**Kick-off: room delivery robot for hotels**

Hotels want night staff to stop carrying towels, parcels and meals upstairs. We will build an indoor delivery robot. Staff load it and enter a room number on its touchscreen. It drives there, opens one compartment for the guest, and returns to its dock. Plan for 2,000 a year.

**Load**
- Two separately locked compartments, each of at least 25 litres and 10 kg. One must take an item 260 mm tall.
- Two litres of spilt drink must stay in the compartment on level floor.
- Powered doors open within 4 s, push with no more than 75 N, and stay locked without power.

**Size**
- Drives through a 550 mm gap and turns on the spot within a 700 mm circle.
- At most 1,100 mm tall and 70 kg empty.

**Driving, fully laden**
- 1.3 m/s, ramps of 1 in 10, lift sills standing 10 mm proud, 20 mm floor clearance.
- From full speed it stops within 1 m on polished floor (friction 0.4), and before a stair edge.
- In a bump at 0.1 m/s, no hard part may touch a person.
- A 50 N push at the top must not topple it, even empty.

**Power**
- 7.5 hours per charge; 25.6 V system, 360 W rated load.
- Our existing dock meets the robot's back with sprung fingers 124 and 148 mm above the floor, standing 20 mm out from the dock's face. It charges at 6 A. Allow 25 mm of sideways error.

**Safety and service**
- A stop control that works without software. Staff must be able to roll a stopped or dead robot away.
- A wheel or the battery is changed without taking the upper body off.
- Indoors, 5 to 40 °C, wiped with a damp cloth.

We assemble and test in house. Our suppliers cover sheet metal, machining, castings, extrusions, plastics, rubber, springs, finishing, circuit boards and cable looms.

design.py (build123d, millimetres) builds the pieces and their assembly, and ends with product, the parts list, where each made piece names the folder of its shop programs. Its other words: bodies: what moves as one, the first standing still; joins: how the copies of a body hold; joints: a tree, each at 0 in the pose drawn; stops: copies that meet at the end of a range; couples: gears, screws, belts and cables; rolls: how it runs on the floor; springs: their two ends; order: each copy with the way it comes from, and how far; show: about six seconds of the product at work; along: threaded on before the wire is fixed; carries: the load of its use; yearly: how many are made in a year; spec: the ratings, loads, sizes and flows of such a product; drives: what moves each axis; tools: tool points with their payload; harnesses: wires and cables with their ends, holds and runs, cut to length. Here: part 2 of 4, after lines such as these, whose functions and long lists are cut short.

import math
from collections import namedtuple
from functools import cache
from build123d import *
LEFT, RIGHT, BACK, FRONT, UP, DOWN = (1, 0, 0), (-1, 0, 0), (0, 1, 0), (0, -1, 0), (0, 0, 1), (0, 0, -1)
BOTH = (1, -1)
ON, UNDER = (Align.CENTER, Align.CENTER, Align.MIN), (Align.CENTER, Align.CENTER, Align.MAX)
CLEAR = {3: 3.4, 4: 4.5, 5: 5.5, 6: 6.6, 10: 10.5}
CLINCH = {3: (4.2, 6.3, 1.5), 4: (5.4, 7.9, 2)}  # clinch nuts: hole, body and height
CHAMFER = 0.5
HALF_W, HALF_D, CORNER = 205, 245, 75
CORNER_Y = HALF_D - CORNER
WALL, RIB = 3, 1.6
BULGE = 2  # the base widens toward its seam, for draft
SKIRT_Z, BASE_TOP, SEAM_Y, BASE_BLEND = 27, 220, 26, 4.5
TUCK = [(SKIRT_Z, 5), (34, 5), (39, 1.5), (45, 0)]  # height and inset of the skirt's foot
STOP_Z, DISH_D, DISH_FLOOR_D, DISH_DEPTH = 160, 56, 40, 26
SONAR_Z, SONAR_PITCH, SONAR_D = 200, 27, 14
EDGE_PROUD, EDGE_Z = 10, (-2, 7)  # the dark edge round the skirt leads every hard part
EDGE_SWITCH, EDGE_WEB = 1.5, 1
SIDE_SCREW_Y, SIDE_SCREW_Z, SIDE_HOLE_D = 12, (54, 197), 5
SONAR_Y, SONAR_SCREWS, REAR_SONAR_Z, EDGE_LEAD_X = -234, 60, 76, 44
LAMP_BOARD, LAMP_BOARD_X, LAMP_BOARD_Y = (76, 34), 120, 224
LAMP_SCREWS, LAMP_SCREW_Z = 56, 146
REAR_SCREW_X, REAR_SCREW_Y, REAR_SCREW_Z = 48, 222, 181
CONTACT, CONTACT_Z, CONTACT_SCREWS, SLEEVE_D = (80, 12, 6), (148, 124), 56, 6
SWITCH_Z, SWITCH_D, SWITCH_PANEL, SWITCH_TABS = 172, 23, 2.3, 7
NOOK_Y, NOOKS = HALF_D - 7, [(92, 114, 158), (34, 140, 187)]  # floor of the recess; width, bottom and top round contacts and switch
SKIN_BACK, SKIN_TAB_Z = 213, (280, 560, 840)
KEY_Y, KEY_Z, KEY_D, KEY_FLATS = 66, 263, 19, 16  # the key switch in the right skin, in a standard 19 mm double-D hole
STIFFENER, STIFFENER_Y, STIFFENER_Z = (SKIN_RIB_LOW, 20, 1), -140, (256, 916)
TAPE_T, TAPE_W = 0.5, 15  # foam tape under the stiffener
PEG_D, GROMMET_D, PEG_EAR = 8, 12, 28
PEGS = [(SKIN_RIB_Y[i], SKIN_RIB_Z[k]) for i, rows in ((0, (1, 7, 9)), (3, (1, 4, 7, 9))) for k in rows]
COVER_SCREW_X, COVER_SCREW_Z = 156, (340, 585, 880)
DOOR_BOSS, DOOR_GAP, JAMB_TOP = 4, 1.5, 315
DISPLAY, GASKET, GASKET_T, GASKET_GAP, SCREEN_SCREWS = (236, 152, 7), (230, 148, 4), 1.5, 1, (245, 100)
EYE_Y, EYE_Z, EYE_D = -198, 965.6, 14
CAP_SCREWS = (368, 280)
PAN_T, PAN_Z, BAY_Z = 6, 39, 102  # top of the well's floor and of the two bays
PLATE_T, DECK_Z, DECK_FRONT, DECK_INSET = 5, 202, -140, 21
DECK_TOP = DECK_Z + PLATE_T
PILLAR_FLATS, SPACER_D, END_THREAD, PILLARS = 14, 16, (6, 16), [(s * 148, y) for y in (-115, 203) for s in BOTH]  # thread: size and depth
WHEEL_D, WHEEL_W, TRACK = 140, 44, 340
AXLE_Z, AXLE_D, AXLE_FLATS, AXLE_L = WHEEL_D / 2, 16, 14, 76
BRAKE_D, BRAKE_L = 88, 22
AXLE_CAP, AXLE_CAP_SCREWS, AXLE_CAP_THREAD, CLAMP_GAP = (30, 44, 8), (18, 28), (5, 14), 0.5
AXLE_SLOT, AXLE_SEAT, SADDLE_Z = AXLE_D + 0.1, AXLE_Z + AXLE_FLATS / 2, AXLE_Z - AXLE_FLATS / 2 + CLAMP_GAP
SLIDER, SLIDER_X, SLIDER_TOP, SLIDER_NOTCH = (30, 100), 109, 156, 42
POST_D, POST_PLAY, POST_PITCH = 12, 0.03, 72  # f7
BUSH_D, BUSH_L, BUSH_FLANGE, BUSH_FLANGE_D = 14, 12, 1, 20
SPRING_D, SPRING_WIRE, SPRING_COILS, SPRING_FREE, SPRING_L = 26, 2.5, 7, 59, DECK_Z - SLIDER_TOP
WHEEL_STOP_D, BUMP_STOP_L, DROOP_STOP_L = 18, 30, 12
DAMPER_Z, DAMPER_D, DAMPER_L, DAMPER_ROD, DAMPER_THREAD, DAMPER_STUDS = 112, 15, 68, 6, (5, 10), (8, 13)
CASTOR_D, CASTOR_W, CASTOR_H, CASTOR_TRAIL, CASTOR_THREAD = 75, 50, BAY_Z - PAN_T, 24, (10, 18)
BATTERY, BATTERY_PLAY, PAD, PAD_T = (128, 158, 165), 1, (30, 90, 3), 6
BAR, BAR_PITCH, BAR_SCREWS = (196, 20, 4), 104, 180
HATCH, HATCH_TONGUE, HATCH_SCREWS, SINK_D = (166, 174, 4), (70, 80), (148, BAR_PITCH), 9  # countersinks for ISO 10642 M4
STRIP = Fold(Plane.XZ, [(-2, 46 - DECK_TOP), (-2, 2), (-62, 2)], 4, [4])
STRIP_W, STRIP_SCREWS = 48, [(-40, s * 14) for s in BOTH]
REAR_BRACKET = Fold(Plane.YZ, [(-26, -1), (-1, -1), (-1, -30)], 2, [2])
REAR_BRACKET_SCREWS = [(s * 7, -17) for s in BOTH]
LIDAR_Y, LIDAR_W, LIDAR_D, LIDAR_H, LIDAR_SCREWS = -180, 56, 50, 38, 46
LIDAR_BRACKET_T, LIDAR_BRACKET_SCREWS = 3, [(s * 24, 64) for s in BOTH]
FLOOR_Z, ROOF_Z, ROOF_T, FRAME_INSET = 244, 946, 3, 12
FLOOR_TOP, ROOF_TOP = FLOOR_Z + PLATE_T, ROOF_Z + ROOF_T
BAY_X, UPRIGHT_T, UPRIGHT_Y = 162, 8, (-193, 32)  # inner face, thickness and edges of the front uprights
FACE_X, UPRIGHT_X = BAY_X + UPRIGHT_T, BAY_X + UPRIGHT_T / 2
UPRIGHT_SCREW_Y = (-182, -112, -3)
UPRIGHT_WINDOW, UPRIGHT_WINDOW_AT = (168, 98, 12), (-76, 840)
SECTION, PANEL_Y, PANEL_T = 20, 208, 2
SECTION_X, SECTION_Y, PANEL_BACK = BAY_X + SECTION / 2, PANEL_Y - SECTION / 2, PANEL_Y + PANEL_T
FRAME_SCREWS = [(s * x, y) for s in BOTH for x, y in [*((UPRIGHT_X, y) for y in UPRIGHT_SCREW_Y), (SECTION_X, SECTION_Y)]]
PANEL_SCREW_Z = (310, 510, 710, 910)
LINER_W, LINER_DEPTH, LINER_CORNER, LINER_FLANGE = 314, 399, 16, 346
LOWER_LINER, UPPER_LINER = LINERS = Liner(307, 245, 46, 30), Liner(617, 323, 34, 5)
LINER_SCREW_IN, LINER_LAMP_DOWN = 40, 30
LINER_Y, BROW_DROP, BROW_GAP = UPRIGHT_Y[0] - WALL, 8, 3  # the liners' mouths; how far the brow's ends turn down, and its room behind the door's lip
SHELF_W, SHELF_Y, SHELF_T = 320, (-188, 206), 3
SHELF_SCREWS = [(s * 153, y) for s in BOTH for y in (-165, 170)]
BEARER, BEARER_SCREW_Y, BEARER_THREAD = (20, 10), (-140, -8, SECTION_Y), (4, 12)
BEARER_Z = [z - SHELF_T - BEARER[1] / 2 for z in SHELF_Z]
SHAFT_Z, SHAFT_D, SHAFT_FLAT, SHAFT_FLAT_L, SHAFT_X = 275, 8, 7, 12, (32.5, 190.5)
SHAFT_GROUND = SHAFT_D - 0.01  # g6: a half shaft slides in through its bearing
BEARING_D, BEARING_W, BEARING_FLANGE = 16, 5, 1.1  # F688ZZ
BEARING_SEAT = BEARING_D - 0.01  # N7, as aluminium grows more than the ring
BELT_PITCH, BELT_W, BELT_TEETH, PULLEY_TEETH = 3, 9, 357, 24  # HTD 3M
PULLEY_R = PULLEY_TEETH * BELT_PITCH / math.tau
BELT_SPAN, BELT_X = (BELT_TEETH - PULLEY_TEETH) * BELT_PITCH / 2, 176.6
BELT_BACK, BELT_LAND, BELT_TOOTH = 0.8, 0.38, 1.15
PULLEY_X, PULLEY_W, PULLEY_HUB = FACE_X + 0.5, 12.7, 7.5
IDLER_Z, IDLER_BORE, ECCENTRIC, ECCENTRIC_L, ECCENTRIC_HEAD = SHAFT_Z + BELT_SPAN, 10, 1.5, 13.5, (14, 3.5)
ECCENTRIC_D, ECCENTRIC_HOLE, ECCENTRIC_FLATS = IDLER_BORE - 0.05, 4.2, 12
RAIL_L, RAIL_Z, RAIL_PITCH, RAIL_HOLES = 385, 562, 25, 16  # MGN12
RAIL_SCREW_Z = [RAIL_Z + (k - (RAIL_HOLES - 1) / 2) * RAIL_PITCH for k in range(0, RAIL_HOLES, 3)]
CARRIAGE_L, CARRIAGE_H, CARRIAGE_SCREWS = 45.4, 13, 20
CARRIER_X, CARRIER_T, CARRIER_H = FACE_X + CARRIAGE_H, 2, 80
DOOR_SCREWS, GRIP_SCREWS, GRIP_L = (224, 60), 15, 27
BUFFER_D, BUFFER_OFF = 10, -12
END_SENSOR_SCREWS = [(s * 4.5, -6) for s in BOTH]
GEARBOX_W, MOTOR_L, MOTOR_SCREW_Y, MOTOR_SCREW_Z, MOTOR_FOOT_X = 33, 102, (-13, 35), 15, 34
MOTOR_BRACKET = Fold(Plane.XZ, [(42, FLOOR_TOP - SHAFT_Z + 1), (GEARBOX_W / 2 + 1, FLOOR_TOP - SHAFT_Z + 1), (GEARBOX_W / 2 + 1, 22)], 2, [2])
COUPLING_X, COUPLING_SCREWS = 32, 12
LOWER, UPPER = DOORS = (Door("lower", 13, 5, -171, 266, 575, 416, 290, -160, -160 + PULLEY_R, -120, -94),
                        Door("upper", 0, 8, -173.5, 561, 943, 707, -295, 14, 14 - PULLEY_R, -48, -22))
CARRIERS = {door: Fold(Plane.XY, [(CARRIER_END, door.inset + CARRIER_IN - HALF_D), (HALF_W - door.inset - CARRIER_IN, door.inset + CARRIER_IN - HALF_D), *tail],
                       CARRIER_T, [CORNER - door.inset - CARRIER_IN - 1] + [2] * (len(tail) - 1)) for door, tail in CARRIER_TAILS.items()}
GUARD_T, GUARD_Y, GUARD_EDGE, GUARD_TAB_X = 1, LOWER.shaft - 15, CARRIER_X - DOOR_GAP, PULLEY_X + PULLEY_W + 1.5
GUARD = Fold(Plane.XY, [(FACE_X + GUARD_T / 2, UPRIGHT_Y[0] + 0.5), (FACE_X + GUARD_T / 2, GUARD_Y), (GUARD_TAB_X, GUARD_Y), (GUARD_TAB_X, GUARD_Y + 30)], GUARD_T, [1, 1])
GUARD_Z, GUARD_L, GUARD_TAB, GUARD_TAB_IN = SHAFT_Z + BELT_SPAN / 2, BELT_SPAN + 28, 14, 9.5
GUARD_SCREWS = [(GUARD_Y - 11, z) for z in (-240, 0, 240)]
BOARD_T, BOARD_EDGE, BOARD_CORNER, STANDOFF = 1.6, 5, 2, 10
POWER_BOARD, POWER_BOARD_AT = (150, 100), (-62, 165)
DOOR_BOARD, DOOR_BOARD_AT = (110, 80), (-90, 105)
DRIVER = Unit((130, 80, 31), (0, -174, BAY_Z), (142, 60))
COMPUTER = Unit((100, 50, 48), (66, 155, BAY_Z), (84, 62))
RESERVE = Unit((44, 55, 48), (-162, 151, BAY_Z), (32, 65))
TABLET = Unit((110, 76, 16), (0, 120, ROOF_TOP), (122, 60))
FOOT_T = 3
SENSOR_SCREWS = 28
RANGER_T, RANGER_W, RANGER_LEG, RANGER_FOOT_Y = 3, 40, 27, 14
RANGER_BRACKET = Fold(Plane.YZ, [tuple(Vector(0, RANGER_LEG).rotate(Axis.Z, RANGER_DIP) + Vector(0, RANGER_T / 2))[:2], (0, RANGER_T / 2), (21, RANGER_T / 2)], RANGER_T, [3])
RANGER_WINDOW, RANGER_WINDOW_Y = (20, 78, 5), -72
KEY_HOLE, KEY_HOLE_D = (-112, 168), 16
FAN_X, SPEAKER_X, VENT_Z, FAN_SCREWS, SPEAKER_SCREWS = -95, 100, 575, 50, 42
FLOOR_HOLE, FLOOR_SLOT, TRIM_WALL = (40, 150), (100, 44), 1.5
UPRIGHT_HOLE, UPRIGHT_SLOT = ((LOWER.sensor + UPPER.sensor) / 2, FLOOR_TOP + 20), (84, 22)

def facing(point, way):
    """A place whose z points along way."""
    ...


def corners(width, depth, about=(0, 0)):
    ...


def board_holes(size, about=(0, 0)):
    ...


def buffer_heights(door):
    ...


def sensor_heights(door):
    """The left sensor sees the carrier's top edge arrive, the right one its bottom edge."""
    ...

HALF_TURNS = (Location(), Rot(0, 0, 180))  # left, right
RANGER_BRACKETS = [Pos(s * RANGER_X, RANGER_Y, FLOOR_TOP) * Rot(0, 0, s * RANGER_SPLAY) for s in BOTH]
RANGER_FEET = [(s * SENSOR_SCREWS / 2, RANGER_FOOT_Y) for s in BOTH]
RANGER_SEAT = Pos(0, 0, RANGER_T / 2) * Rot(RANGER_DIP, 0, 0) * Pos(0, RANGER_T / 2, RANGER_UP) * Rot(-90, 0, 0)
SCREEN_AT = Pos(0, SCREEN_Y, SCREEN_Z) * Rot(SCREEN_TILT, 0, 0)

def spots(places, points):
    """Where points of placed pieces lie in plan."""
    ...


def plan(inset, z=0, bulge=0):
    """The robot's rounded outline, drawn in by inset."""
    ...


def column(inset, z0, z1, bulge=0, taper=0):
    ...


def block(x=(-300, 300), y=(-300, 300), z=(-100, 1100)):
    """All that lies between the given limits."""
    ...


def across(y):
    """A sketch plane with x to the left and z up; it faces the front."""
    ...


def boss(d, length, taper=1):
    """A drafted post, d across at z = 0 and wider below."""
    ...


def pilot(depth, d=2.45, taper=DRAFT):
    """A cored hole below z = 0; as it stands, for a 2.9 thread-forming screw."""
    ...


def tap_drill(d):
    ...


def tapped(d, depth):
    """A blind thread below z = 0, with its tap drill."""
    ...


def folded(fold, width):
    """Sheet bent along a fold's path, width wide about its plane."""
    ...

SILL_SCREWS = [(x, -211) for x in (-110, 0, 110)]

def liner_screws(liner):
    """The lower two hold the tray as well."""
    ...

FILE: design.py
def make_pillar():
    length, flat = DECK_Z - BAY_Z, PILLAR_FLATS / 2 - CHAMFER
    with BuildPart() as pillar:
        with BuildSketch():
            RegularPolygon(PILLAR_FLATS / 2, 6, major_radius=False)
        extrude(amount=length)
        add(turned((0, 0), (flat, 0), (flat + 3, 3), (flat + 3, length - 3), (flat, length), (0, length)), mode=Mode.INTERSECT)
        with Locations(Pos(0, 0, length), Rot(180, 0, 0)):
            add(tapped(*END_THREAD), mode=Mode.SUBTRACT)
    return pillar.part


def make_tower_spacer():
    with BuildPart() as spacer:
        Cylinder(SPACER_D / 2, FLOOR_Z - DECK_TOP, align=ON)
        chamfer(spacer.edges().filter_by(GeomType.CIRCLE), CHAMFER)
        Hole(CLEAR[6] / 2)
    return spacer.part


def make_guide_post():
    """Its screws have play in pan and deck, so it lines up with the slider before they are tightened."""
    length = DECK_Z - PAN_Z
    with BuildPart() as post:
        Cylinder((POST_D - POST_PLAY) / 2, length, align=ON)
        chamfer(post.edges().filter_by(GeomType.CIRCLE), CHAMFER)
        with Locations(Pos(0, 0, length), Rot(180, 0, 0)):
            add(tapped(*END_THREAD), mode=Mode.SUBTRACT)
    return post.part


BUSH_SEATS = [facing((0, s * POST_PITCH / 2, z), way) for s in BOTH for z, way in ((SADDLE_Z, DOWN), (SLIDER_TOP, UP))]


def make_slider():
    with BuildPart() as slider:
        with Locations((0, 0, SADDLE_Z)):
            Box(*SLIDER, SLIDER_TOP - SADDLE_Z, align=ON)
            Box(SLIDER[0], AXLE_SLOT, AXLE_SEAT - SADDLE_Z, align=ON, mode=Mode.SUBTRACT)
        with Locations((0, 0, DAMPER_Z)):
            Box(SLIDER[0], SLIDER_NOTCH, SLIDER_TOP - DAMPER_Z, align=ON, mode=Mode.SUBTRACT)
            add(tapped(*DAMPER_THREAD), mode=Mode.SUBTRACT)
        with Locations(BUSH_SEATS):
            CounterSinkHole(BUSH_D / 2, BUSH_D / 2 + BUSH_FLANGE, counter_sink_angle=90)  # H7; the chamfer clears the bend of the bush's flange
        with Locations([facing((x, y, SADDLE_Z), DOWN) for x, y in corners(*AXLE_CAP_SCREWS)]):
            add(tapped(*AXLE_CAP_THREAD), mode=Mode.SUBTRACT)
    return slider.part


def plain_tube(outside, bore, length):
    with BuildPart() as tube:
        Cylinder(outside / 2, length, align=ON)
        Hole(bore / 2)
    return tube.part


def make_wheel_spring():
    return plain_tube(SPRING_D, SPRING_D - 2 * SPRING_WIRE, SPRING_L)


def make_axle_cap():
    with BuildPart() as cap:
        with BuildSketch():
            RectangleRounded(*AXLE_CAP[:2], 4)
            with GridLocations(*AXLE_CAP_SCREWS, 2, 2):
                Circle(CLEAR[5] / 2, mode=Mode.SUBTRACT)
        extrude(amount=AXLE_CAP[2])
    return cap.part


def make_battery_bar():
    """Two bars carry the battery, so it stays in place with the hatch off."""
    with BuildPart() as bar:
        with BuildSketch():
            RectangleRounded(*BAR[:2], 4)
            with Locations([(s * span / 2, 0) for span in (BAR_SCREWS, HATCH_SCREWS[0]) for s in BOTH]):
                Circle(CLEAR[4] / 2, mode=Mode.SUBTRACT)
        extrude(amount=-BAR[2])
    return bar.part


def make_battery_pad():  # drawn as cut; the battery squeezes it by a third
    with BuildPart() as pad:
        with BuildSketch():
            RectangleRounded(*PAD)
        extrude(amount=PAD_T)
    return pad.part


def make_battery_hatch():
    with BuildPart() as hatch:
        with BuildSketch():
            RectangleRounded(*HATCH[:2], 8)
            with Locations((0, HATCH[1] / 2)):  # covers the battery's plugs
                RectangleRounded(*HATCH_TONGUE, 8)
        extrude(amount=-HATCH[2])
        with Locations([facing((x, y, -HATCH[2]), DOWN) for x, y in corners(*HATCH_SCREWS)]):
            CounterSinkHole(CLEAR[4] / 2, SINK_D / 2, counter_sink_angle=90)
    return hatch.part


def make_shell_strip():
    with BuildPart() as strip:
        add(folded(STRIP, STRIP_W))
        with Locations(STRIP_SCREWS):
            Hole(CLEAR[4] / 2)
        with Locations([facing((0, 0, z - DECK_TOP), LEFT) for z in SIDE_SCREW_Z]):
            Hole(2)
    return strip.part


def make_rear_bracket():
    with BuildPart() as bracket:
        add(folded(REAR_BRACKET, 28))
        with Locations(REAR_BRACKET_SCREWS):
            Hole(CLEAR[4] / 2)
        with Locations(facing((0, 0, REAR_SCREW_Z - DECK_Z), BACK)):
            Hole(CLINCH[4][0] / 2)
    return bracket.part


def make_lidar_bracket():
    with BuildPart() as bracket:
        with BuildSketch():
            with Locations((0, 22)):
                RectangleRounded(66, 104, 5)
            with GridLocations(LIDAR_SCREWS, LIDAR_SCREWS, 2, 2):
                Circle(1.5, mode=Mode.SUBTRACT)
            with Locations(LIDAR_BRACKET_SCREWS):
                Circle(CLEAR[4] / 2, mode=Mode.SUBTRACT)
        extrude(amount=-LIDAR_BRACKET_T)
    return bracket.part


def make_charging_contact():
    with BuildPart() as contact:
        with BuildSketch():
            SlotOverall(*CONTACT[:2])
            with GridLocations(CONTACT_SCREWS, 0, 2, 1):
                Circle(2, mode=Mode.SUBTRACT)
        extrude(amount=CONTACT[2])
    return contact.part


# Tower frame

def make_tower_floor():
    holes = {CLEAR[6]: PILLARS, CLEAR[5]: FRAME_SCREWS, KEY_HOLE_D: [KEY_HOLE], 3: board_holes(DOOR_BOARD, DOOR_BOARD_AT) + spots(RANGER_BRACKETS, RANGER_FEET),
             4: SILL_SCREWS + [(MOTOR_FOOT_X, door.shaft + y) for door in DOORS for y in MOTOR_SCREW_Y]}
    with BuildPart() as floor:
        with BuildSketch():
            add(plan(FRAME_INSET))
            with Locations(FLOOR_HOLE):
                SlotOverall(*FLOOR_SLOT, mode=Mode.SUBTRACT)
            with Locations([at * Pos(0, RANGER_WINDOW_Y, -FLOOR_TOP) for at in RANGER_BRACKETS]):
                RectangleRounded(*RANGER_WINDOW, mode=Mode.SUBTRACT)
            for d, points in holes.items():
                with Locations(points):
                    Circle(d / 2, mode=Mode.SUBTRACT)
        extrude(amount=PLATE_T)
    return floor.part


def make_ranger_bracket():
    with BuildPart() as bracket:
        add(folded(RANGER_BRACKET, RANGER_W))
        with Locations(RANGER_FEET):
            Hole(CLEAR[3] / 2)
        with Locations(RANGER_SEAT):
            Hole(5.5, RANGER_T)
            with GridLocations(SENSOR_SCREWS, 0, 2, 1):
                Hole(1.5, RANGER_T)
    return bracket.part


def make_roof_plate():
    holes = {CLEAR[5]: FRAME_SCREWS, 5.2: corners(*CAP_SCREWS), 3: corners(*TABLET.screws, TABLET.at) + [(s * SENSOR_SCREWS / 2, EYE_Y) for s in BOTH]}
    with BuildPart() as roof:
        with BuildSketch():
            add(plan(FRAME_INSET))
            with Locations((0, HALF_D)):  # way for the cables and the air
                RectangleRounded(200, 110, 15, mode=Mode.SUBTRACT)
            for d, points in holes.items():
                with Locations(points):
                    Circle(d / 2, mode=Mode.SUBTRACT)
        extrude(amount=ROOF_T)
    return roof.part


UPRIGHT_EDGE_HOLES = [*((5, 15, (0, y, z), way) for z, way in ((FLOOR_TOP, DOWN), (ROOF_Z, UP)) for y in UPRIGHT_SCREW_Y),
                      *((4, 11, (0, UPRIGHT_Y[0], liner.floor + z), FRONT) for liner in LINERS for x, z in liner_screws(liner) if x > 0)]


def make_front_upright():
    """Both sides take the same plate: all its face holes run through."""
    holes = {3: [(door.rail, z) for door in DOORS for z in RAIL_SCREW_Z] + [(y, GUARD_Z + z) for y, z in GUARD_SCREWS]
                + [(door.sensor + y, z + dz) for door in DOORS for z in sensor_heights(door) for y, dz in END_SENSOR_SCREWS],
             4: [(door.rail + BUFFER_OFF, z) for door in DOORS for z in buffer_heights(door)] + [(door.shaft + ECCENTRIC, IDLER_Z) for door in DOORS],
             CLEAR[4]: [(y, z) for y in BEARER_SCREW_Y[:2] for z in BEARER_Z],
             BEARING_SEAT: [(door.shaft, SHAFT_Z) for door in DOORS],
             GROMMET_D: PEGS}
    with BuildPart() as upright:
        with BuildSketch(Plane.YZ):
            with Locations((UPRIGHT_Y[0], FLOOR_TOP)):
                Rectangle(UPRIGHT_Y[1] - UPRIGHT_Y[0], ROOF_Z - FLOOR_TOP, align=Align.MIN)
            with Locations([(y - PEG_EAR / 2, z) for y, z in PEGS]):  # ears for the skin's rear pegs
                SlotCenterToCenter(PEG_EAR, PEG_EAR)
            with Locations(UPRIGHT_WINDOW_AT):
                RectangleRounded(*UPRIGHT_WINDOW, mode=Mode.SUBTRACT)
            with Locations(UPRIGHT_HOLE):  # way for the sensors' leads
                SlotOverall(*UPRIGHT_SLOT, mode=Mode.SUBTRACT)
            for d, points in holes.items():
                with Locations(points):
                    Circle(d / 2, mode=Mode.SUBTRACT)
        extrude(amount=UPRIGHT_T / 2, both=True)
        for d, depth, point, way in UPRIGHT_EDGE_HOLES:
            with Locations(facing(point, way)):
                add(tapped(d, depth), mode=Mode.SUBTRACT)
    return upright.part


def upright_section():
    with BuildSketch() as section:
        RectangleRounded(SECTION, SECTION, 1)
        Circle(tap_drill(5) / 2, mode=Mode.SUBTRACT)  # screw port for M5
        with GridLocations(11, 11, 2, 2):
            RectangleRounded(4.5, 4.5, 1, mode=Mode.SUBTRACT)
    return section.sketch


SECTION_THREAD = 15
SECTION_TAPS = [(0, SECTION / 2, z - FLOOR_TOP) for z in PANEL_SCREW_Z + SKIN_TAB_Z]
SECTION_HOLES = [(SECTION / 2, 0, z - FLOOR_TOP) for z in BEARER_Z]


def make_rear_upright():
    with BuildPart() as upright:
        extrude(upright_section(), amount=ROOF_Z - FLOOR_TOP)
        with Locations((0, 0, 0), (0, 0, ROOF_Z - FLOOR_TOP)):
            Hole(2.5, SECTION_THREAD)
        with Locations([facing(at, BACK) for at in SECTION_TAPS]):
            Hole(2, SECTION)
        with Locations([facing(at, LEFT) for at in SECTION_HOLES]):
            Hole(CLEAR[4] / 2, SECTION)
    return upright.part


def make_shelf_bearer():
    """Its face x = 0 lies on the uprights. Turned over, the left bearer is the right one."""
    with BuildPart() as bearer:
        add(block((-BEARER[0], 0), SHELF_Y, (-BEARER[1] / 2, BEARER[1] / 2)))
        with Locations([facing((0, y, 0), LEFT) for y in BEARER_SCREW_Y]):
            add(tapped(*BEARER_THREAD), mode=Mode.SUBTRACT)
        with Locations([(x - BAY_X, y) for x, y in SHELF_SCREWS[:2]]):
            Hole(2)
    return bearer.part


def make_shelf():
    """Lies on its bearers, clear of the uprights."""
    with BuildPart() as shelf:
        with BuildSketch():
            with Locations((0, sum(SHELF_Y) / 2)):
                RectangleRounded(SHELF_W, SHELF_Y[1] - SHELF_Y[0], 5)
            with Locations(SHELF_SCREWS):
                Circle(2.6, mode=Mode.SUBTRACT)
        extrude(amount=-SHELF_T)
    return shelf.part


PANEL_NUTS = {4: [(s * COVER_SCREW_X, z) for s in BOTH for z in COVER_SCREW_Z] + corners(FAN_SCREWS, FAN_SCREWS, (FAN_X, VENT_Z)),
              3: corners(SPEAKER_SCREWS, SPEAKER_SCREWS, (SPEAKER_X, VENT_Z))}


def make_rear_panel():
    holes = {CLEAR[4]: [(s * SECTION_X, z) for s in BOTH for z in PANEL_SCREW_Z + SKIN_TAB_Z],
             **{CLINCH[d][0]: points for d, points in PANEL_NUTS.items()}, 57: [(FAN_X, VENT_Z)], 48: [(SPEAKER_X, VENT_Z)],
             20: [(0, liner.floor + liner.height - LINER_LAMP_DOWN) for liner in LINERS]}
    with BuildPart() as panel:
        with BuildSketch(Plane.XZ):
            with Locations((0, (FLOOR_TOP + ROOF_Z) / 2)):
                RectangleRounded(2 * (BAY_X + SECTION), ROOF_Z - FLOOR_TOP - 2, 3)
            with Locations((0, FLOOR_TOP), (0, ROOF_Z + 30)):  # ways for the cables
                RectangleRounded(200, 96, 15, mode=Mode.SUBTRACT)
            with Locations(corners(200, 340, (0, 590))):
                RectangleRounded(60, 190, 15, mode=Mode.SUBTRACT)
            for d, points in holes.items():
                with Locations(points):
                    Circle(d / 2, mode=Mode.SUBTRACT)
        extrude(amount=PANEL_T)
    return panel.part


# Door drives

def carrier_screws(door):
    """y and height of the screws into the carriage, and of those into the belt grip."""
    return corners(CARRIAGE_SCREWS, CARRIAGE_SCREWS, (door.rail, 0)), [(door.run + s * GRIP_SCREWS / 2, 0) for s in BOTH]


def carrier(door):
    """Turned over, the left carrier is the right one."""
    with BuildPart() as strap:
        add(folded(CARRIERS[door], CARRIER_H))
        with Locations([facing((CARRIER_X, y, z), LEFT) for screws in carrier_screws(door) for y, z in screws]):
            Hole(CLEAR[3] / 2, 5)
        with BuildSketch(across(-CORNER_Y)):
            with Locations([(DOOR_SCREWS[0] / 2, s * DOOR_SCREWS[1] / 2) for s in BOTH]):
                SlotOverall(6, CLEAR[3])
        extrude(amount=CORNER, mode=Mode.SUBTRACT)
    return strap.part


def make_lower_carrier():
    return carrier(LOWER)


def make_upper_carrier():
    return carrier(UPPER)


GRIP_BASE, GRIP_H = 1.8, 9.6


def make_belt_grip():
    """Lies on the carrier at z = 0; the belt runs along y with its teeth toward +x."""
    land, root = BELT_LAND + 0.05, BELT_LAND + BELT_TOOTH + 0.1
    teeth = [(x, k * BELT_PITCH + y) for k in range(-4, 5) for x, y in ((land, -1.1), (root, -0.55), (root, 0.55), (land, 1.1))]
    with BuildPart() as grip:
        with BuildSketch():
            RectangleRounded(GRIP_SCREWS + 7, GRIP_L, 3)
        extrude(amount=GRIP_BASE)
        with BuildSketch(Plane.XY.offset(GRIP_BASE)):
            with Locations((0.2, 0)):
                Rectangle(6.6, GRIP_L - 1)
            Rectangle(GRIP_SCREWS, RIB)
        extrude(amount=GRIP_H - GRIP_BASE, taper=1)
        with Locations([(s * GRIP_SCREWS / 2, 0, GRIP_H) for s in BOTH]):
            add(boss(6, GRIP_H - GRIP_BASE))
            add(pilot(GRIP_H), mode=Mode.SUBTRACT)
        with BuildSketch(Plane.XY.offset(GRIP_BASE)):
            Polygon((-BELT_BACK, GRIP_L), (-BELT_BACK, -GRIP_L), (land, -GRIP_L), *teeth, (land, GRIP_L), align=None)
        extrude(amount=GRIP_H, mode=Mode.SUBTRACT)
    return grip.part


def make_belt_guard():
    """Stands before the belt that an open door lays bare; a tab covers the nip of each pulley. Turned over, the left guard is the right one."""
    with BuildPart() as relief:
        add(block(x=(GUARD_EDGE, HALF_W), z=(-GUARD_L, GUARD_L)))
        with Locations([(GUARD_TAB_X, GUARD_Y, s * ((BELT_SPAN - GUARD_TAB) / 2 - GUARD_TAB_IN)) for s in BOTH]):
            Box(CORNER, CORNER, GUARD_TAB, mode=Mode.SUBTRACT)
    with BuildPart() as guard:
        add(folded(GUARD, GUARD_L))
        add(relief.part, mode=Mode.SUBTRACT)
        fillet(guard.edges().filter_by(Axis.X).group_by(Axis.Y)[-1], 3)
        with Locations([facing((FACE_X, y, z), LEFT) for y, z in GUARD_SCREWS]):
            Hole(CLEAR[3] / 2, 5)
    return guard.part


def make_motor_bracket():
    with BuildPart() as bracket:
        with Locations((0, sum(MOTOR_SCREW_Y) / 2)):
            add(folded(MOTOR_BRACKET, 62))
        with Locations([facing((GEARBOX_W / 2, y, s * MOTOR_SCREW_Z), LEFT) for y in MOTOR_SCREW_Y for s in BOTH]):
            Hole(CLEAR[4] / 2, 5)
        with Locations(facing((GEARBOX_W / 2, 0, 0), LEFT)):
            Hole(7, 5)
        with Locations([(MOTOR_FOOT_X, y) for y in MOTOR_SCREW_Y]):
            Hole(2.6)
    return bracket.part


def make_half_shaft():
    length = SHAFT_X[1] - SHAFT_X[0]
    with BuildPart() as shaft:
        Cylinder(SHAFT_GROUND / 2, length, rotation=(0, 90, 0))
        chamfer(shaft.edges().filter_by(GeomType.CIRCLE), CHAMFER)
        with Locations([(s * length / 2, 0, SHAFT_FLAT - SHAFT_D / 2) for s in BOTH]):
            Box(2 * SHAFT_FLAT_L, SHAFT_D, SHAFT_D, align=ON, mode=Mode.SUBTRACT)
    return shaft.part


def make_idler_eccentric():
    """Turned about its screw, it tensions the belt."""
    with BuildPart() as sleeve:
        Cylinder(ECCENTRIC_D / 2, ECCENTRIC_L, align=ON)
        with Locations((0, 0, ECCENTRIC_L)):
            Cylinder(ECCENTRIC_HEAD[0] / 2, ECCENTRIC_HEAD[1], align=ON)
        rims = sleeve.edges().filter_by(GeomType.CIRCLE).sort_by(Axis.Z)
        chamfer([rims[0], rims[-1]], CHAMFER)
        Box(2 * ECCENTRIC_FLATS, ECCENTRIC_FLATS, 2 * ECCENTRIC_L, align=ON, mode=Mode.INTERSECT)  # flats for a spanner
        with Locations((ECCENTRIC, 0)):
            Hole(ECCENTRIC_HOLE / 2)
    return sleeve.part


# Boards

def bare_board(size, holes, middle=(0, 0)):
    with BuildPart() as board:
        with BuildSketch():
            with Locations(middle):
                RectangleRounded(*size, BOARD_CORNER)
            with Locations(holes):
                Circle(1.6, mode=Mode.SUBTRACT)
        extrude(amount=BOARD_T)
    return board.part


LAMP_BOARD_HOLES, LAMP_BOARD_MIDDLE = [(s * LAMP_SCREWS / 2, 0) for s in BOTH], (0, LAMP_BOARD[1] / 2 - 6)
LAMP_PINS, BRAKE_PINS = ["AUX", "LAMP_LEFT", "AUX", "LAMP_RIGHT"], ["BRAKE", "BRAKE_COIL"]
POWER_PINS = {  # nets of each connector, from pin 1
    "J1": ["GND", "BAT"], "J2": [*LAMP_PINS, "EDGE_REAR", "GND", "+3V3", "TRIGGER_REAR", "ECHO_REAR", "GND", "+24V", "BAT_FUSED", "GND", "CHARGE"],
    "J3": ["GND", "DRIVE"], "J4": ["CANH", "CANL"],
    "J5": ["+12V_NAV", "GND", "CANH", "CANL", "GND"], "J6": ["+12V_SCREEN", "GND"], "J7": ["DOORS", "GND", "TOWER", "GND", "CANH", "CANL"],
    "J8": ["CANH", "CANL", "GND", *BRAKE_PINS, *BRAKE_PINS],
    "J9": [*LAMP_PINS, "EDGE_FRONT", "GND", "AUX", "STOP", "+3V3", "TRIGGER", "ECHO", "GND", "AUX", "RELEASE"],
    **{ref: ["+3V3", f"CLIFF_{end}_LEFT", "GND", "+3V3", f"CLIFF_{end}_RIGHT", "GND"] for ref, end in (("J10", "FRONT"), ("J11", "REAR"))},
    "J12": ["RESERVE", "GND"], "J13": ["KEY", "PUSH"],
}
DOOR_PINS = {
    "J1": POWER_PINS["J7"],
    **{ref: [f"{door}_M1", f"{door}_M2", "+3V3", "GND", f"{door}_A", f"{door}_B"] for ref, door in (("J2", "LOWER"), ("J3", "UPPER"))},
    **{f"J{k}": ["TOWER", signal, "GND"] for k, signal in enumerate(("LOWER_UP", "UPPER_UP", "LOWER_DOWN", "UPPER_DOWN"), 4)},
    "J8": ["TOWER", "LOWER_LAMP", "TOWER", "UPPER_LAMP", "TOWER", "FAN"],
}


def make_power_board():
    return bare_board(POWER_BOARD, board_holes(POWER_BOARD))


def make_door_board():
    return bare_board(DOOR_BOARD, board_holes(DOOR_BOARD))


def make_lamp_board():
    return bare_board(LAMP_BOARD, LAMP_BOARD_HOLES, LAMP_BOARD_MIDDLE)


# Bought units

def turned(*outline):
    """A round part from its (radius, z) outline."""
    with BuildPart() as part:
        with BuildSketch(Plane.XZ):
            Polygon(*outline, align=None)
        revolve()
    return part.part

def make_hub_motor_stator():  # the axle points to -z and carries the brake's housing
    seat = TRACK / 2 - SLIDER_X - SLIDER[0] / 2
    back, front = 1 - seat, 1 - seat + BRAKE_L
    with BuildPart() as stator:
        add(turned((0, 6 - AXLE_L), (4.5, 6 - AXLE_L), (4.5, -AXLE_L), (AXLE_D / 2, -AXLE_L), (AXLE_D / 2, -seat), (10, -seat),
                   (10, back), (BRAKE_D / 2, back), (BRAKE_D / 2, front), (16.5, front), (16.5, front - 10), (10, front - 10),
                   (10, -12), (49, -12), (49, 12), (7.5, 12), (7.5, 19), (0, 19)))
        with Locations([(s * (AXLE_FLATS / 2 + 2), 0, -seat) for s in BOTH]):
            Box(4, AXLE_D, AXLE_L, align=UNDER, mode=Mode.SUBTRACT)
    return stator.part


def make_hub_motor_rotor():  # its hub turns the brake's disc
    half = WHEEL_W / 2
    return turned((10.05, -half - 10), (16, -half - 10), (16, -half), (20, -half), (24, 3 - half), (52, 3 - half), (52, -half), (58, -half), (58, half), (0, half),
                  (0, 19.2), (7.55, 19.2), (7.55, 12.2), (49.5, 12.2), (49.5, -12.2), (10.05, -12.2))


def make_tyre():
    with BuildPart() as tyre:
        Cylinder(WHEEL_D / 2, WHEEL_W)
        fillet(tyre.edges().filter_by(GeomType.CIRCLE), 8)
        Hole(58)
    return tyre.part


def make_slider_bush():
    r, outside = POST_D / 2 + 0.02, BUSH_D / 2 + 0.02
    return turned((r, BUSH_FLANGE), (r, BUSH_FLANGE - BUSH_L), (outside, BUSH_FLANGE - BUSH_L), (outside, 0), (BUSH_FLANGE_D / 2, 0), (BUSH_FLANGE_D / 2, BUSH_FLANGE))


def make_bump_stop():
    return plain_tube(WHEEL_STOP_D, POST_D - 0.3, BUMP_STOP_L)


def make_droop_stop():
    return plain_tube(WHEEL_STOP_D, POST_D - 0.3, DROOP_STOP_L)


def make_damper_body():
    stud, bore = DAMPER_THREAD[0] / 2, DAMPER_ROD / 2 + 0.03
    return turned((0, -DAMPER_STUDS[0]), (stud, -DAMPER_STUDS[0]), (stud, 0), (DAMPER_D / 2, 0), (DAMPER_D / 2, DAMPER_L), (bore, DAMPER_L), (bore, 15), (0, 15))


def make_damper_rod():  # its collar lies under the deck, at z = 0
    with BuildPart() as rod:
        with BuildSketch():
            RegularPolygon(5, 6, major_radius=False)
        extrude(amount=-3)
        Cylinder(DAMPER_ROD / 2, 58, align=UNDER)
        Cylinder(DAMPER_THREAD[0] / 2, DAMPER_STUDS[1], align=ON)
    return rod.part


def make_damper_nut():
    with BuildPart() as nut:
        with BuildSketch():
            RegularPolygon(4, 6, major_radius=False)
        extrude(amount=4.7)
        Cylinder(3.5, 6.2, align=ON)
        Hole(DAMPER_THREAD[0] / 2)
    return nut.part


CASTOR_AXLE = (0, CASTOR_TRAIL, CASTOR_D / 2 - CASTOR_H)


def make_castor_plate():
    with BuildPart() as plate:
        with BuildSketch():  # takes a spanner
            RegularPolygon(18, 6, major_radius=False)
        extrude(amount=-5)
        Cylinder(17.5, 9, align=UNDER)  # ball race
        Cylinder(7, 42, align=UNDER)
        Hole(CASTOR_THREAD[0] / 2, CASTOR_THREAD[1])
    return plate.part


def make_castor_fork():
    with BuildPart() as fork:
        with BuildSketch(Plane.YZ):
            with Locations(CASTOR_AXLE[1:]):
                Circle(24)
            Polygon((-11, -12), (-11, -48), CASTOR_AXLE[1:], (CASTOR_TRAIL + 18, -43), (14, -12), align=None)
        extrude(amount=9.3, both=True)
        with Locations((0, 0, -9.1)):
            Cylinder(19, 5, align=UNDER)
        Hole(7.05, 42.2)
        with Locations(facing(CASTOR_AXLE, LEFT)):
            Hole(4.05)
    return fork.part


def make_castor_wheel():
    with BuildPart() as wheels:
        with Locations([facing((s * CASTOR_W / 2, 0, 0), (s, 0, 0)) for s in BOTH]):
            Cylinder(CASTOR_D / 2, 15.5, align=UNDER)
        fillet(wheels.edges().filter_by(GeomType.CIRCLE), 2.5)
        Cylinder(4, CASTOR_W / 2, rotation=(0, 90, 0))
    return wheels.part


# Sockets of the bought units: connector, middle of the mouth, way out, direction of the pin row, mouth's width, height and depth
Socket = namedtuple("Socket", "by at out row mouth")
BATTERY_SOCKETS = {"supply": Socket("XT60", (8, BATTERY[1] / 2, 18), BACK, LEFT, (16, 8.6, 8)), "bus": Socket("JST PH 2", (-16, BATTERY[1] / 2, 18), BACK, LEFT, (6.2, 4.9, 4.5))}
DRIVER_SOCKETS = {"supply": Socket("XT60", (-18, 22, 31), UP, LEFT, (16, 8.6, 8)), "bus": Socket("JST XH 3", (20, 22, 31), UP, LEFT, (10.2, 6, 5)),
                  **{f"phases {s}": Socket("MR30", (s * 45, 20, 31), UP, LEFT, (12.1, 5.9, 6)) for s in BOTH},
                  **{f"encoder {s}": Socket("JST XH 7", (s * 50, 4, 31), UP, LEFT, (20.2, 6, 5)) for s in BOTH}}
COMPUTER_SOCKETS = {"supply": Socket("JST XH 2", (-38, -12, 48), UP, LEFT, (7.7, 6, 5)), "bus": Socket("JST XH 3", (-38, 10, 48), UP, LEFT, (10.2, 6, 5)),
                    "network": Socket("RJ45", (-15, -5, 48), UP, LEFT, (14, 13.4, 13)), "lidar": Socket("USB-A", (20, -5, 48), UP, LEFT, (16.4, 8.4, 12)),
                    "rangers": Socket("JST PH 8", (8, 15, 48), UP, LEFT, (18.2, 4.9, 4.5))}
RESERVE_SOCKETS = {"supply": Socket("JST XH 2", (0, 0, 48), UP, BACK, (7.7, 6, 5))}
TABLET_SOCKETS = {"supply": Socket("JST XH 2", (22, 38, 9), BACK, LEFT, (7.7, 6, 5)), "network": Socket("RJ45", (44, 38, 8), BACK, LEFT, (14, 13.4, 13)),
                  "sound": Socket("JST PH 2", (8, 38, 9), BACK, LEFT, (6.2, 4.9, 4.5)),
                  "screen": Socket("USB-C", (30, -38, 10), FRONT, LEFT, (8.9, 3.2, 6.5)), "camera": Socket("JST GH 4", (-40, -38, 8), FRONT, LEFT, (8, 4.6, 4))}
DISPLAY_SOCKET = Socket("USB-C", (-60, DISPLAY[1] / 2, -4), BACK, LEFT, (8.9, 3.2, 6.5))
CAMERA_SOCKET = Socket("JST GH 4", (0, 10, 6), BACK, LEFT, (8, 4.6, 4))
SONAR_SOCKET = Socket("JST PH 4", (0, 12, -4), BACK, LEFT, (10.2, 4.9, 4.5))
CLIFF_SOCKET = Socket("JST PH 3", (0, 0, 14), UP, LEFT, (8.2, 4.9, 4.5))
RANGER_SOCKET = Socket("JST GH 4", (0, 0, 14), UP, LEFT, (8, 4.6, 4))
MOTOR_SOCKET = Socket("JST PH 6", (-16, MOTOR_L - 5, 0), RIGHT, UP, (14.2, 4.9, 4.5))
LAMP_SOCKET = Socket("JST PH 2", (0, 6, 0), BACK, LEFT, (6.2, 4.9, 4.5))


def mouths(*sockets):
    with BuildPart() as pockets:
        for socket in sockets:
            with Locations(Plane(socket.at, socket.row, socket.out)):
                Box(*socket.mouth, align=UNDER)
                if socket.mouth[1] > 6:
                    Box(0.7 * socket.mouth[0], 1.8, socket.mouth[2], align=UNDER, mode=Mode.SUBTRACT)
    return pockets.part


def boxed(unit, sockets):
    with BuildPart() as case:
        with BuildSketch():
            RectangleRounded(max(unit.size[0], unit.screws[0] + 8), max(unit.size[1], unit.screws[1] + 8), 3)
            with GridLocations(*unit.screws, 2, 2):
                Circle(CLEAR[3] / 2, mode=Mode.SUBTRACT)
        extrude(amount=FOOT_T)
        with BuildSketch():
            RectangleRounded(*unit.size[:2], 3)
        extrude(amount=unit.size[2])
        add(mouths(*sockets.values()), mode=Mode.SUBTRACT)
    return case.part


def make_wheel_driver():
    return boxed(DRIVER, DRIVER_SOCKETS)


def make_navigation_computer():
    return boxed(COMPUTER, COMPUTER_SOCKETS)


def make_reserve_battery():
    return boxed(RESERVE, RESERVE_SOCKETS)


def make_screen_computer():
    with BuildPart() as computer:
        add(boxed(TABLET, TABLET_SOCKETS))
        with Locations((0, 0, 11)):  # Wi-Fi and 4G aerials
            Cylinder(4, TABLET.size[0] + 100, rotation=(0, 90, 0))
    return computer.part


def make_battery():
    with BuildPart() as battery:
        Box(*BATTERY, align=ON)
        fillet(battery.edges(), 4)
        add(mouths(*BATTERY_SOCKETS.values()), mode=Mode.SUBTRACT)
        with BuildSketch(Plane.XZ):  # pull strap
            Polygon((-56, 0), (-36, -3.5), (36, -3.5), (56, 0), (46, 0), (35, -2), (-35, -2), (-46, 0), align=None)
        extrude(amount=12.5, both=True)
    return battery.part


def make_lidar():
    with BuildPart() as lidar:
        with BuildSketch():
            RectangleRounded(LIDAR_W, LIDAR_W, 5)
            with GridLocations(LIDAR_SCREWS, LIDAR_SCREWS, 2, 2):
                Circle(CLEAR[3] / 2, mode=Mode.SUBTRACT)
        extrude(amount=FOOT_T)
        Cylinder(LIDAR_W / 2, 14, align=ON)
        Cylinder(LIDAR_D / 2, LIDAR_H, align=ON)
        fillet(lidar.edges().group_by(Axis.Z)[-1], 2)
    return lidar.part


def footed(size, socket):
    """A small sensor on a foot with two holes."""
    with BuildPart() as sensor:
        with BuildSketch():
            SlotCenterToCenter(SENSOR_SCREWS, 8)
            with GridLocations(SENSOR_SCREWS, 0, 2, 1):
                Circle(CLEAR[3] / 2, mode=Mode.SUBTRACT)
        extrude(amount=FOOT_T)
        Box(*size, align=ON)
        add(mouths(socket), mode=Mode.SUBTRACT)
    return sensor.part


def make_cliff_sensor():
    return footed((20, 12, 14), CLIFF_SOCKET)


def make_floor_ranger():
    with BuildPart() as ranger:
        add(footed((20, 16, 14), RANGER_SOCKET))
        Cylinder(5, RANGER_T, align=UNDER)  # lens
    return ranger.part


def make_camera():
    with BuildPart() as camera:
        add(footed((20, 20, 10), CAMERA_SOCKET))
        Cylinder(5, 13, align=ON)
    return camera.part


def make_ultrasonic_sensor():
    with BuildPart() as sensor:
        with BuildSketch(Plane.XZ):
            SlotCenterToCenter(SONAR_SCREWS, 9)
            with GridLocations(SONAR_SCREWS, 0, 2, 1):
                Circle(CLEAR[3] / 2, mode=Mode.SUBTRACT)
        extrude(amount=-2.5)
        with BuildSketch(Plane.XZ):
            RectangleRounded(48, 16, 3)
        extrude(amount=-12)
        with BuildSketch(Plane.XZ):
            with GridLocations(SONAR_PITCH, 0, 2, 1):
                Circle(SONAR_D / 2)
        extrude(amount=HALF_D + SONAR_Y - 0.5)
        add(mouths(SONAR_SOCKET), mode=Mode.SUBTRACT)
    return sensor.part


STOP_TRAVEL, STOP_TABS = 4, corners(6, 9)


def make_emergency_stop_body():
    with BuildPart() as body:
        add(turned((0, -28), (8, -28), (8, 0), (10, 0), (10, 5), (6.6, 5), (6.6, -STOP_TRAVEL), (0, -STOP_TRAVEL)))
        with Locations([(x, y, -28) for x, y in STOP_TABS]):
            Box(2.8, 0.5, 6, align=UNDER)
    return body.part


def make_emergency_stop_button():
    with BuildPart() as head:
        add(turned((0, 0), (6.5, 0), (6.5, 11), (15, 11), (15, 24), (0, 24)))
        fillet(head.edges().filter_by(GeomType.CIRCLE).sort_by(Axis.Z)[-1], 6)
    return head.part


def make_emergency_stop_nut():
    return turned((8, -WALL - 4), (10.5, -WALL - 4), (10.5, -WALL), (8, -WALL))


def make_main_switch():
    r = SWITCH_D / 2 - 0.1
    with BuildPart() as switch:
        add(turned((0, -17), (r, -17), (r, 0), (13, 0), (12.5, 2.2), (9.6, 2.2), (8, 5), (0, 4)))
        with BuildSketch(Plane.XZ):  # snap wings
            Polygon((r, -10), (r + 0.6, -SWITCH_PANEL), (-r - 0.6, -SWITCH_PANEL), (-r, -10), align=None)
        extrude(amount=1.5, both=True)
        with Locations([(s * SWITCH_TABS / 2, 0, -17) for s in BOTH]):
            Box(0.8, 6.3, 8, align=UNDER)
    return switch.part


KEY_L, KEY_TABS = 26, 7


def make_key_switch():
    with BuildPart() as switch:
        with BuildSketch():
            Circle(KEY_D / 2)
            Rectangle(KEY_FLATS, KEY_D, mode=Mode.INTERSECT)
        extrude(amount=-KEY_L)
        Cone(11, 9.5, 2, align=ON)
        Box(1.5, 8, 12, mode=Mode.SUBTRACT)
        with Locations([(s * KEY_TABS / 2, 0, -KEY_L) for s in BOTH]):
            Box(0.5, 2.8, 7, align=UNDER)
    return switch.part


def make_key_switch_nut():
    with BuildPart() as nut:
        with BuildSketch(Plane.XY.offset(-WALL)):
            RegularPolygon(11, 6, major_radius=False)
            Circle(KEY_D / 2, mode=Mode.SUBTRACT)
        extrude(amount=-4)
    return nut.part


def make_contact_sleeve():  # the terminal is clamped through metal, not through the shell
    return turned((2.1, 0), (SLEEVE_D / 2, 0), (SLEEVE_D / 2, -WALL), (2.1, -WALL))


def make_touchscreen():
    with BuildPart() as screen:
        with BuildSketch():
            RectangleRounded(*DISPLAY[:2], 3)
        extrude(amount=-DISPLAY[2])
        add(mouths(DISPLAY_SOCKET), mode=Mode.SUBTRACT)
    return screen.part


def make_compartment_lamp():
    with BuildPart() as lamp:
        with BuildSketch(Plane.XZ):
            SlotOverall(220, 16)
        extrude(amount=5)
        with BuildSketch(Plane.XZ):
            Circle(5.8)
        extrude(amount=-6)
        add(mouths(LAMP_SOCKET), mode=Mode.SUBTRACT)
        with BuildSketch():  # snap wings
            Polygon((6.5, WALL), (5.5, 6), (4, 6), (4, WALL), align=None)
            mirror(about=Plane.YZ)
        extrude(amount=1.5, both=True)
    return lamp.part


def make_fan():
    with BuildPart() as fan:
        with BuildSketch():
            RectangleRounded(60, 60, 4)
            Circle(28.5, mode=Mode.SUBTRACT)
            Circle(14.5)
            with PolarLocations(21, 7):
                Rectangle(18, 1.5, rotation=25)
            with GridLocations(FAN_SCREWS, FAN_SCREWS, 2, 2):
                Circle(CLEAR[4] / 2, mode=Mode.SUBTRACT)
        extrude(amount=15)
    return fan.part


def make_loudspeaker():
    with BuildPart() as speaker:
        with BuildSketch():
            RectangleRounded(52, 52, 5)
            with GridLocations(SPEAKER_SCREWS, SPEAKER_SCREWS, 2, 2):
                Circle(CLEAR[3] / 2, mode=Mode.SUBTRACT)
        extrude(amount=FOOT_T)
        add(turned((0, -30), (20, -30), (20, -18), (13, -18), (23.5, 0), (0, 0)))
        add(turned((0, -4), (8, -8), (22, FOOT_T), (0, FOOT_T)), mode=Mode.SUBTRACT)
    return speaker.part


def make_door_gearmotor():  # the shaft lies along x, the motor and its encoder toward +y
    with BuildPart() as motor:
        with BuildSketch(Plane.YZ):
            with Locations((11, 0)):
                RectangleRounded(58, 40, 3)
            Circle(SHAFT_D / 2 + 0.05, mode=Mode.SUBTRACT)
        extrude(amount=GEARBOX_W / 2, both=True)
        with BuildSketch(across(40)):
            Circle(15.75)
        extrude(amount=-52)
        with BuildSketch(across(MOTOR_L)):
            RectangleRounded(32, 32, 7)
        extrude(amount=10)
        with Locations([facing((GEARBOX_W / 2, y, s * MOTOR_SCREW_Z), LEFT) for y in MOTOR_SCREW_Y for s in BOTH]):
            Hole(2, 7)
        add(mouths(MOTOR_SOCKET), mode=Mode.SUBTRACT)
    return motor.part


def make_door_motor_shaft():
    with BuildPart() as shaft:
        Cylinder(SHAFT_D / 2, GEARBOX_W + 30, rotation=(0, 90, 0))
        with Locations([(s * (GEARBOX_W / 2 + 15), 0, SHAFT_FLAT - SHAFT_D / 2) for s in BOTH]):
            Box(2 * SHAFT_FLAT_L, SHAFT_D, SHAFT_D, align=ON, mode=Mode.SUBTRACT)
    return shaft.part


def make_coupling():
    with BuildPart() as coupling:
        Cylinder(8, 24, rotation=(0, 90, 0))
        Cylinder(SHAFT_D / 2 + 0.01, 24, rotation=(0, 90, 0), mode=Mode.SUBTRACT)
        with GridLocations(COUPLING_SCREWS, 0, 2, 1):
            Cylinder(2, 8, align=ON, mode=Mode.SUBTRACT)
    return coupling.part


def make_bearing_outer_ring():
    top = BEARING_W - BEARING_FLANGE
    return turned((5.55, -BEARING_FLANGE), (9, -BEARING_FLANGE), (9, 0), (BEARING_D / 2, 0), (BEARING_D / 2, top), (5.55, top))


def make_bearing_inner_ring():
    top = BEARING_W - BEARING_FLANGE
    return turned((SHAFT_D / 2, -BEARING_FLANGE), (5.5, -BEARING_FLANGE), (5.5, top), (SHAFT_D / 2, top))


def toothed_wheel(bore):
    with BuildPart() as wheel:
        with BuildSketch():
            Circle(PULLEY_R - BELT_LAND)
            with PolarLocations(PULLEY_R - BELT_LAND, PULLEY_TEETH):
                Polygon((0.2, -1.15), (0.2, 1.15), (-1.28, 0.55), (-1.28, -0.55), align=None, mode=Mode.SUBTRACT)
        extrude(amount=PULLEY_W)
        with Locations((0, 0, 0), (0, 0, PULLEY_W - 1.2)):
            Cylinder(13, 1.2, align=ON)
        Hole(bore / 2)
    return wheel.part


def make_drive_pulley():
    with BuildPart() as pulley:
        add(toothed_wheel(SHAFT_D))
        with Locations((0, 0, PULLEY_W)):
            Cylinder(8, PULLEY_HUB, align=ON)
        Hole(SHAFT_D / 2 + 0.01)
        with Locations(facing((0, 0, PULLEY_W + PULLEY_HUB / 2), LEFT)):
            Cylinder(2, 8, align=ON, mode=Mode.SUBTRACT)
    return pulley.part


def make_idler_pulley():
    with BuildPart() as pulley:
        add(toothed_wheel(IDLER_BORE))
        Cylinder(7, 0.4, align=UNDER)  # the bush's collar keeps the flange off the upright
        Hole(IDLER_BORE / 2)
    return pulley.part


def belt_point(s, inward):
    """The point s along the belt's pitch line, and inward of it."""
    half, r = BELT_TEETH * BELT_PITCH / 2, PULLEY_R - inward
    lap, s = divmod(s % (2 * half), half)
    turn = max(s - BELT_SPAN, 0) / PULLEY_R
    y, z = r * math.cos(turn), min(s, BELT_SPAN) + r * math.sin(turn)
    return (-y, BELT_SPAN - z) if lap else (y, z)


def make_timing_belt():
    tooth = ((-1.0, BELT_LAND), (-0.5, BELT_LAND + BELT_TOOTH), (0.5, BELT_LAND + BELT_TOOTH), (1.0, BELT_LAND))
    teeth = Wire.make_polygon([belt_point(k * BELT_PITCH + s, inward) for k in range(BELT_TEETH) for s, inward in tooth])
    with BuildSketch() as back:
        SlotCenterPoint((0, BELT_SPAN / 2), (0, 0), 2 * (PULLEY_R + BELT_BACK))
    with BuildPart() as belt:
        extrude(Plane.YZ.offset(-BELT_W / 2) * Face(back.wire(), [teeth]), amount=BELT_W, dir=LEFT, clean=False)
    return belt.part


def rail_bar(length, play):
    w, n = 6 + play, 5 + play
    half = [(w, 0), (w, 3.6), (n, 4.6), (n, 5.4), (w, 6.4), (w, 8 + play)]
    with BuildPart() as bar:
        with BuildSketch(Plane.YZ):
            Polygon(*half, *((-y, z) for y, z in half[::-1]), align=None)
        extrude(amount=length / 2, both=True)
    return bar.part


def make_door_rail():
    with BuildPart() as rail:
        add(rail_bar(RAIL_L, 0))
        with Locations((0, 0, 8)):
            with GridLocations(RAIL_PITCH, 0, RAIL_HOLES, 1):
                CounterBoreHole(1.75, 3, 4.5)
    return rail.part


def make_door_carriage():
    with BuildPart() as carriage:
        with Locations((0, 0, CARRIAGE_H)):
            Box(32.4, 27, 10, align=UNDER)
        with Locations((0, 0, 3)):
            Box(CARRIAGE_L, 26.2, 9.5, align=ON)
        add(rail_bar(CARRIAGE_L, 0.1), mode=Mode.SUBTRACT)
        with Locations([(x, y, CARRIAGE_H) for x, y in corners(CARRIAGE_SCREWS, CARRIAGE_SCREWS)]):
            Hole(1.5, 3.5)
    return carriage.part


def make_door_buffer():
    return turned((0, -6), (2, -6), (2, 0), (BUFFER_D / 2, 0), (BUFFER_D / 2, 10), (0, 10))


def make_end_sensor():  # the lead leaves toward -x
    with BuildPart() as sensor:
        Box(30, 18, 10, align=ON)
        with Locations([(z, y, 10) for y, z in END_SENSOR_SCREWS]):
            CounterBoreHole(CLEAR[3] / 2, 3.1, 6)
    return sensor.part


def grommet(bore, hole, t):
    """It lies on z = 0, in a plate t thick."""
    r, neck = bore / 2, hole / 2
    return turned((r, -t - 1.5), (neck - 0.5, -t - 1.5), (neck + 0.75, -t), (neck, -t), (neck, 0), (neck + 2, 0), (neck + 2, 2), (r, 2))


def make_stiffener_tape():
    """Gives in shear as the skin grows more than its tube."""
    with BuildPart() as tape:
        Box(TAPE_T, TAPE_W, STIFFENER_Z[1] - STIFFENER_Z[0], align=ON)
    return tape.part


def make_skin_grommet():
    return grommet(PEG_D - 0.6, GROMMET_D, UPRIGHT_T)


def make_lead_grommet():
    return grommet(KEY_HOLE_D - 4, KEY_HOLE_D, PLATE_T)


def skirt_edge(keep):
    """A safety edge as it lies on one shell's foot. The chamber in its nose switches after 1.5; the hollow behind gives 8.5 more before the shell is met."""
    foot, (low, high), nose = TUCK[0][1], EDGE_Z, TRIM_WALL - EDGE_PROUD
    with BuildPart() as edge:
        add(column(-EDGE_PROUD, low, high, BULGE))
        chamfer(edge.edges().filter_by(Plane.XY), 1)
        add(column(foot + WALL + TRIM_WALL, low, high, BULGE), mode=Mode.SUBTRACT)
        add(column(foot, 0, high, BULGE) - column(foot + WALL, 0, high, BULGE), mode=Mode.SUBTRACT)
        chamber = low + TRIM_WALL, high - TRIM_WALL, BULGE
        for outer, inner in ((nose, nose + EDGE_SWITCH), (nose + EDGE_SWITCH + EDGE_WEB, foot - TRIM_WALL)):
            add(column(outer, *chamber) - column(inner, *chamber), mode=Mode.SUBTRACT)
        add(block(y=keep), mode=Mode.INTERSECT)
    return edge.part


def make_front_skirt_edge():
    return skirt_edge((-300, SEAM_Y - 0.2))


def make_rear_skirt_edge():
    return skirt_edge((SEAM_Y + 0.3, 300))


def slot_trim(slot, t):
    """Edge trim as it lies round a cable slot, in a plate that stands on z = 0."""
    with BuildPart() as trim:
        with BuildSketch(Plane.XY.offset(-TRIM_WALL), Plane.XY.offset(t)):
            SlotOverall(slot[0] + 6, slot[1] + 6)
        extrude(amount=TRIM_WALL)
        with BuildSketch():
            SlotOverall(*slot)
        extrude(amount=t)
        with BuildSketch():
            SlotOverall(slot[0] - 2 * TRIM_WALL, slot[1] - 2 * TRIM_WALL)
        extrude(amount=2 * t, both=True, mode=Mode.SUBTRACT)
    return trim.part


def make_floor_grommet():
    return slot_trim(FLOOR_SLOT, PLATE_T)


def make_upright_grommet():
    return slot_trim(UPRIGHT_SLOT, UPRIGHT_T)


TIE_MOUNT_H = 4.5


def make_tie_mount():  # the bundle lies along x
    with BuildPart() as mount:
        Box(13, 13, 1.5, align=ON)
        Box(9, 5, TIE_MOUNT_H, align=ON)
        with Locations((0, 0, 1.5)):
            Box(5, 5, 1.8, align=ON, mode=Mode.SUBTRACT)
    return mount.part


def make_standoff():
    with BuildPart() as standoff:
        with BuildSketch():
            RegularPolygon(2.75, 6, major_radius=False)
        extrude(amount=STANDOFF)
        Cylinder(1.5, 5, align=UNDER)
        with Locations((0, 0, STANDOFF)):
            Hole(1.5, 6)
    return standoff.part


SCREW_HEADS = {("ISO4762", 3): (5.5, 3, 2.5), ("ISO4762", 6): (10, 6, 5), ("ISO7380", 3): (5.7, 1.65, 2),
               ("ISO7380", 4): (7.6, 2.2, 2.5), ("ISO7380", 5): (9.5, 2.75, 3), ("ISO7380", 6): (10.5, 3.3, 4), ("ISO7380", 10): (17.5, 5.5, 6),
               ("ISO10642", 4): (8.96, 0, 2.5), ("ISO4026", 4): (0, 0, 2), ("TAPPING", 2.9): (5.5, 2.4, 0)}  # across, high, key


@cache
def make_fastener(name):
    kind, size = name.split()
    if kind == "CLINCH":
        d = int(size.lstrip("M"))
        hole, body, high = CLINCH[d]
        return turned((d / 2, -0.9), (hole / 2, -0.9), (hole / 2, 0), (body / 2, 0), (body / 2, high), (d / 2, high))
    d, length = map(float, size.lstrip("M").split("x"))
    if kind == "INSERT":
        return turned((d / 2, -length), (d / 2 + 0.5, -length), (d / 2 + 0.5, 0), (d / 2, 0))
    head, high, key = SCREW_HEADS[kind, d]
    with BuildPart() as screw:
        if kind == "ISO7380":
            with BuildSketch(Plane.XZ):
                with BuildLine():
                    rim = Polyline((0.7 * key, high), (0, high), (0, 0), (head / 2, 0), (head / 2, 0.15 * high))
                    RadiusArc(rim @ 0, rim @ 1, 0.6 * head)
                make_face()
            revolve()
        elif kind == "ISO10642":
            Cone(0, head / 2, head / 2, align=UNDER)
        elif head:
            Cylinder(head / 2, high, align=ON)
            chamfer(screw.edges().sort_by(Axis.Z)[-1], 0.1 * d)
        Cylinder(d / 2, length, align=UNDER)
        with BuildSketch(Plane.XY.offset(high)):
            if key:
                RegularPolygon(key / 2, 6, major_radius=False)
            else:
                Rectangle(3, 0.7)
                Rectangle(0.7, 3)
        extrude(amount=-0.55 * (high or d), mode=Mode.SUBTRACT)
    return screw.part


# Where each copy stands

def on_upright(side, y, z, out=0.0):
    """A place on a front upright's outer face: z points out and x up."""
    return Plane((side * (FACE_X + out), y, z), UP, (side, 0, 0)).location


def down_on(points, z):
    return [Pos(x, y, z) for x, y in points]


def up_into(points, z):
    return [facing((x, y, z), DOWN) for x, y in points]


DRIVES = [(door, s) for door in DOORS for s in BOTH]
WHEELS = [turn * Pos(TRACK / 2, 0, AXLE_Z) * Rot(0, 90, 0) for turn in HALF_TURNS]
CARRIER_AT = {(door, s): Pos(0, 0, door.ride) * Rot(0, 90 - 90 * s, 0) for door, s in DRIVES}
END_SENSORS = [on_upright(s, door.sensor, z) for door in DOORS for s, z in zip(BOTH, sensor_heights(door))]
MOTORS = [Pos(0, door.shaft, SHAFT_Z) for door in DOORS]
LINER_LAMPS = [Pos(0, LINER_Y + LINER_DEPTH, liner.floor + liner.height - LINER_LAMP_DOWN) for liner in LINERS]
STOP_AT = Pos(0, DISH_DEPTH - HALF_D, STOP_Z) * Rot(90, 0, 0)
CONTACT_SEATS = [facing((s * CONTACT_SCREWS / 2, NOOK_Y - WALL, z), FRONT) for z in CONTACT_Z for s in BOTH]
REARWARD = Rot(-90, 0, 0)
DISPLAY_AT, CAMERA_AT = SCREEN_AT * Pos(0, 0, -GASKET_GAP), Pos(0, EYE_Y, ROOF_TOP)
KEY_AT = Plane((-HALF_W, KEY_Y, KEY_Z), FRONT, RIGHT).location
RANGERS = [at * RANGER_SEAT for at in RANGER_BRACKETS]
BOARD_FEET = down_on(board_holes(POWER_BOARD, POWER_BOARD_AT), BAY_Z) + down_on(board_holes(DOOR_BOARD, DOOR_BOARD_AT), FLOOR_TOP)
DOOR_BOSSES = [facing((x, door.inset + WALL + DOOR_BOSS - HALF_D, z), BACK) for door in DOORS for x, z in corners(*DOOR_SCREWS, (0, door.ride))]
SCREEN_BOSSES = [SCREEN_AT * at for at in up_into(corners(*SCREEN_SCREWS), -GASKET_GAP - DISPLAY[2])]

# Rows of cable tie mounts: what they stick on, the way they face, the way the bundle runs, its diameter, and their feet
Lane = namedtuple("Lane", "on out along d feet")
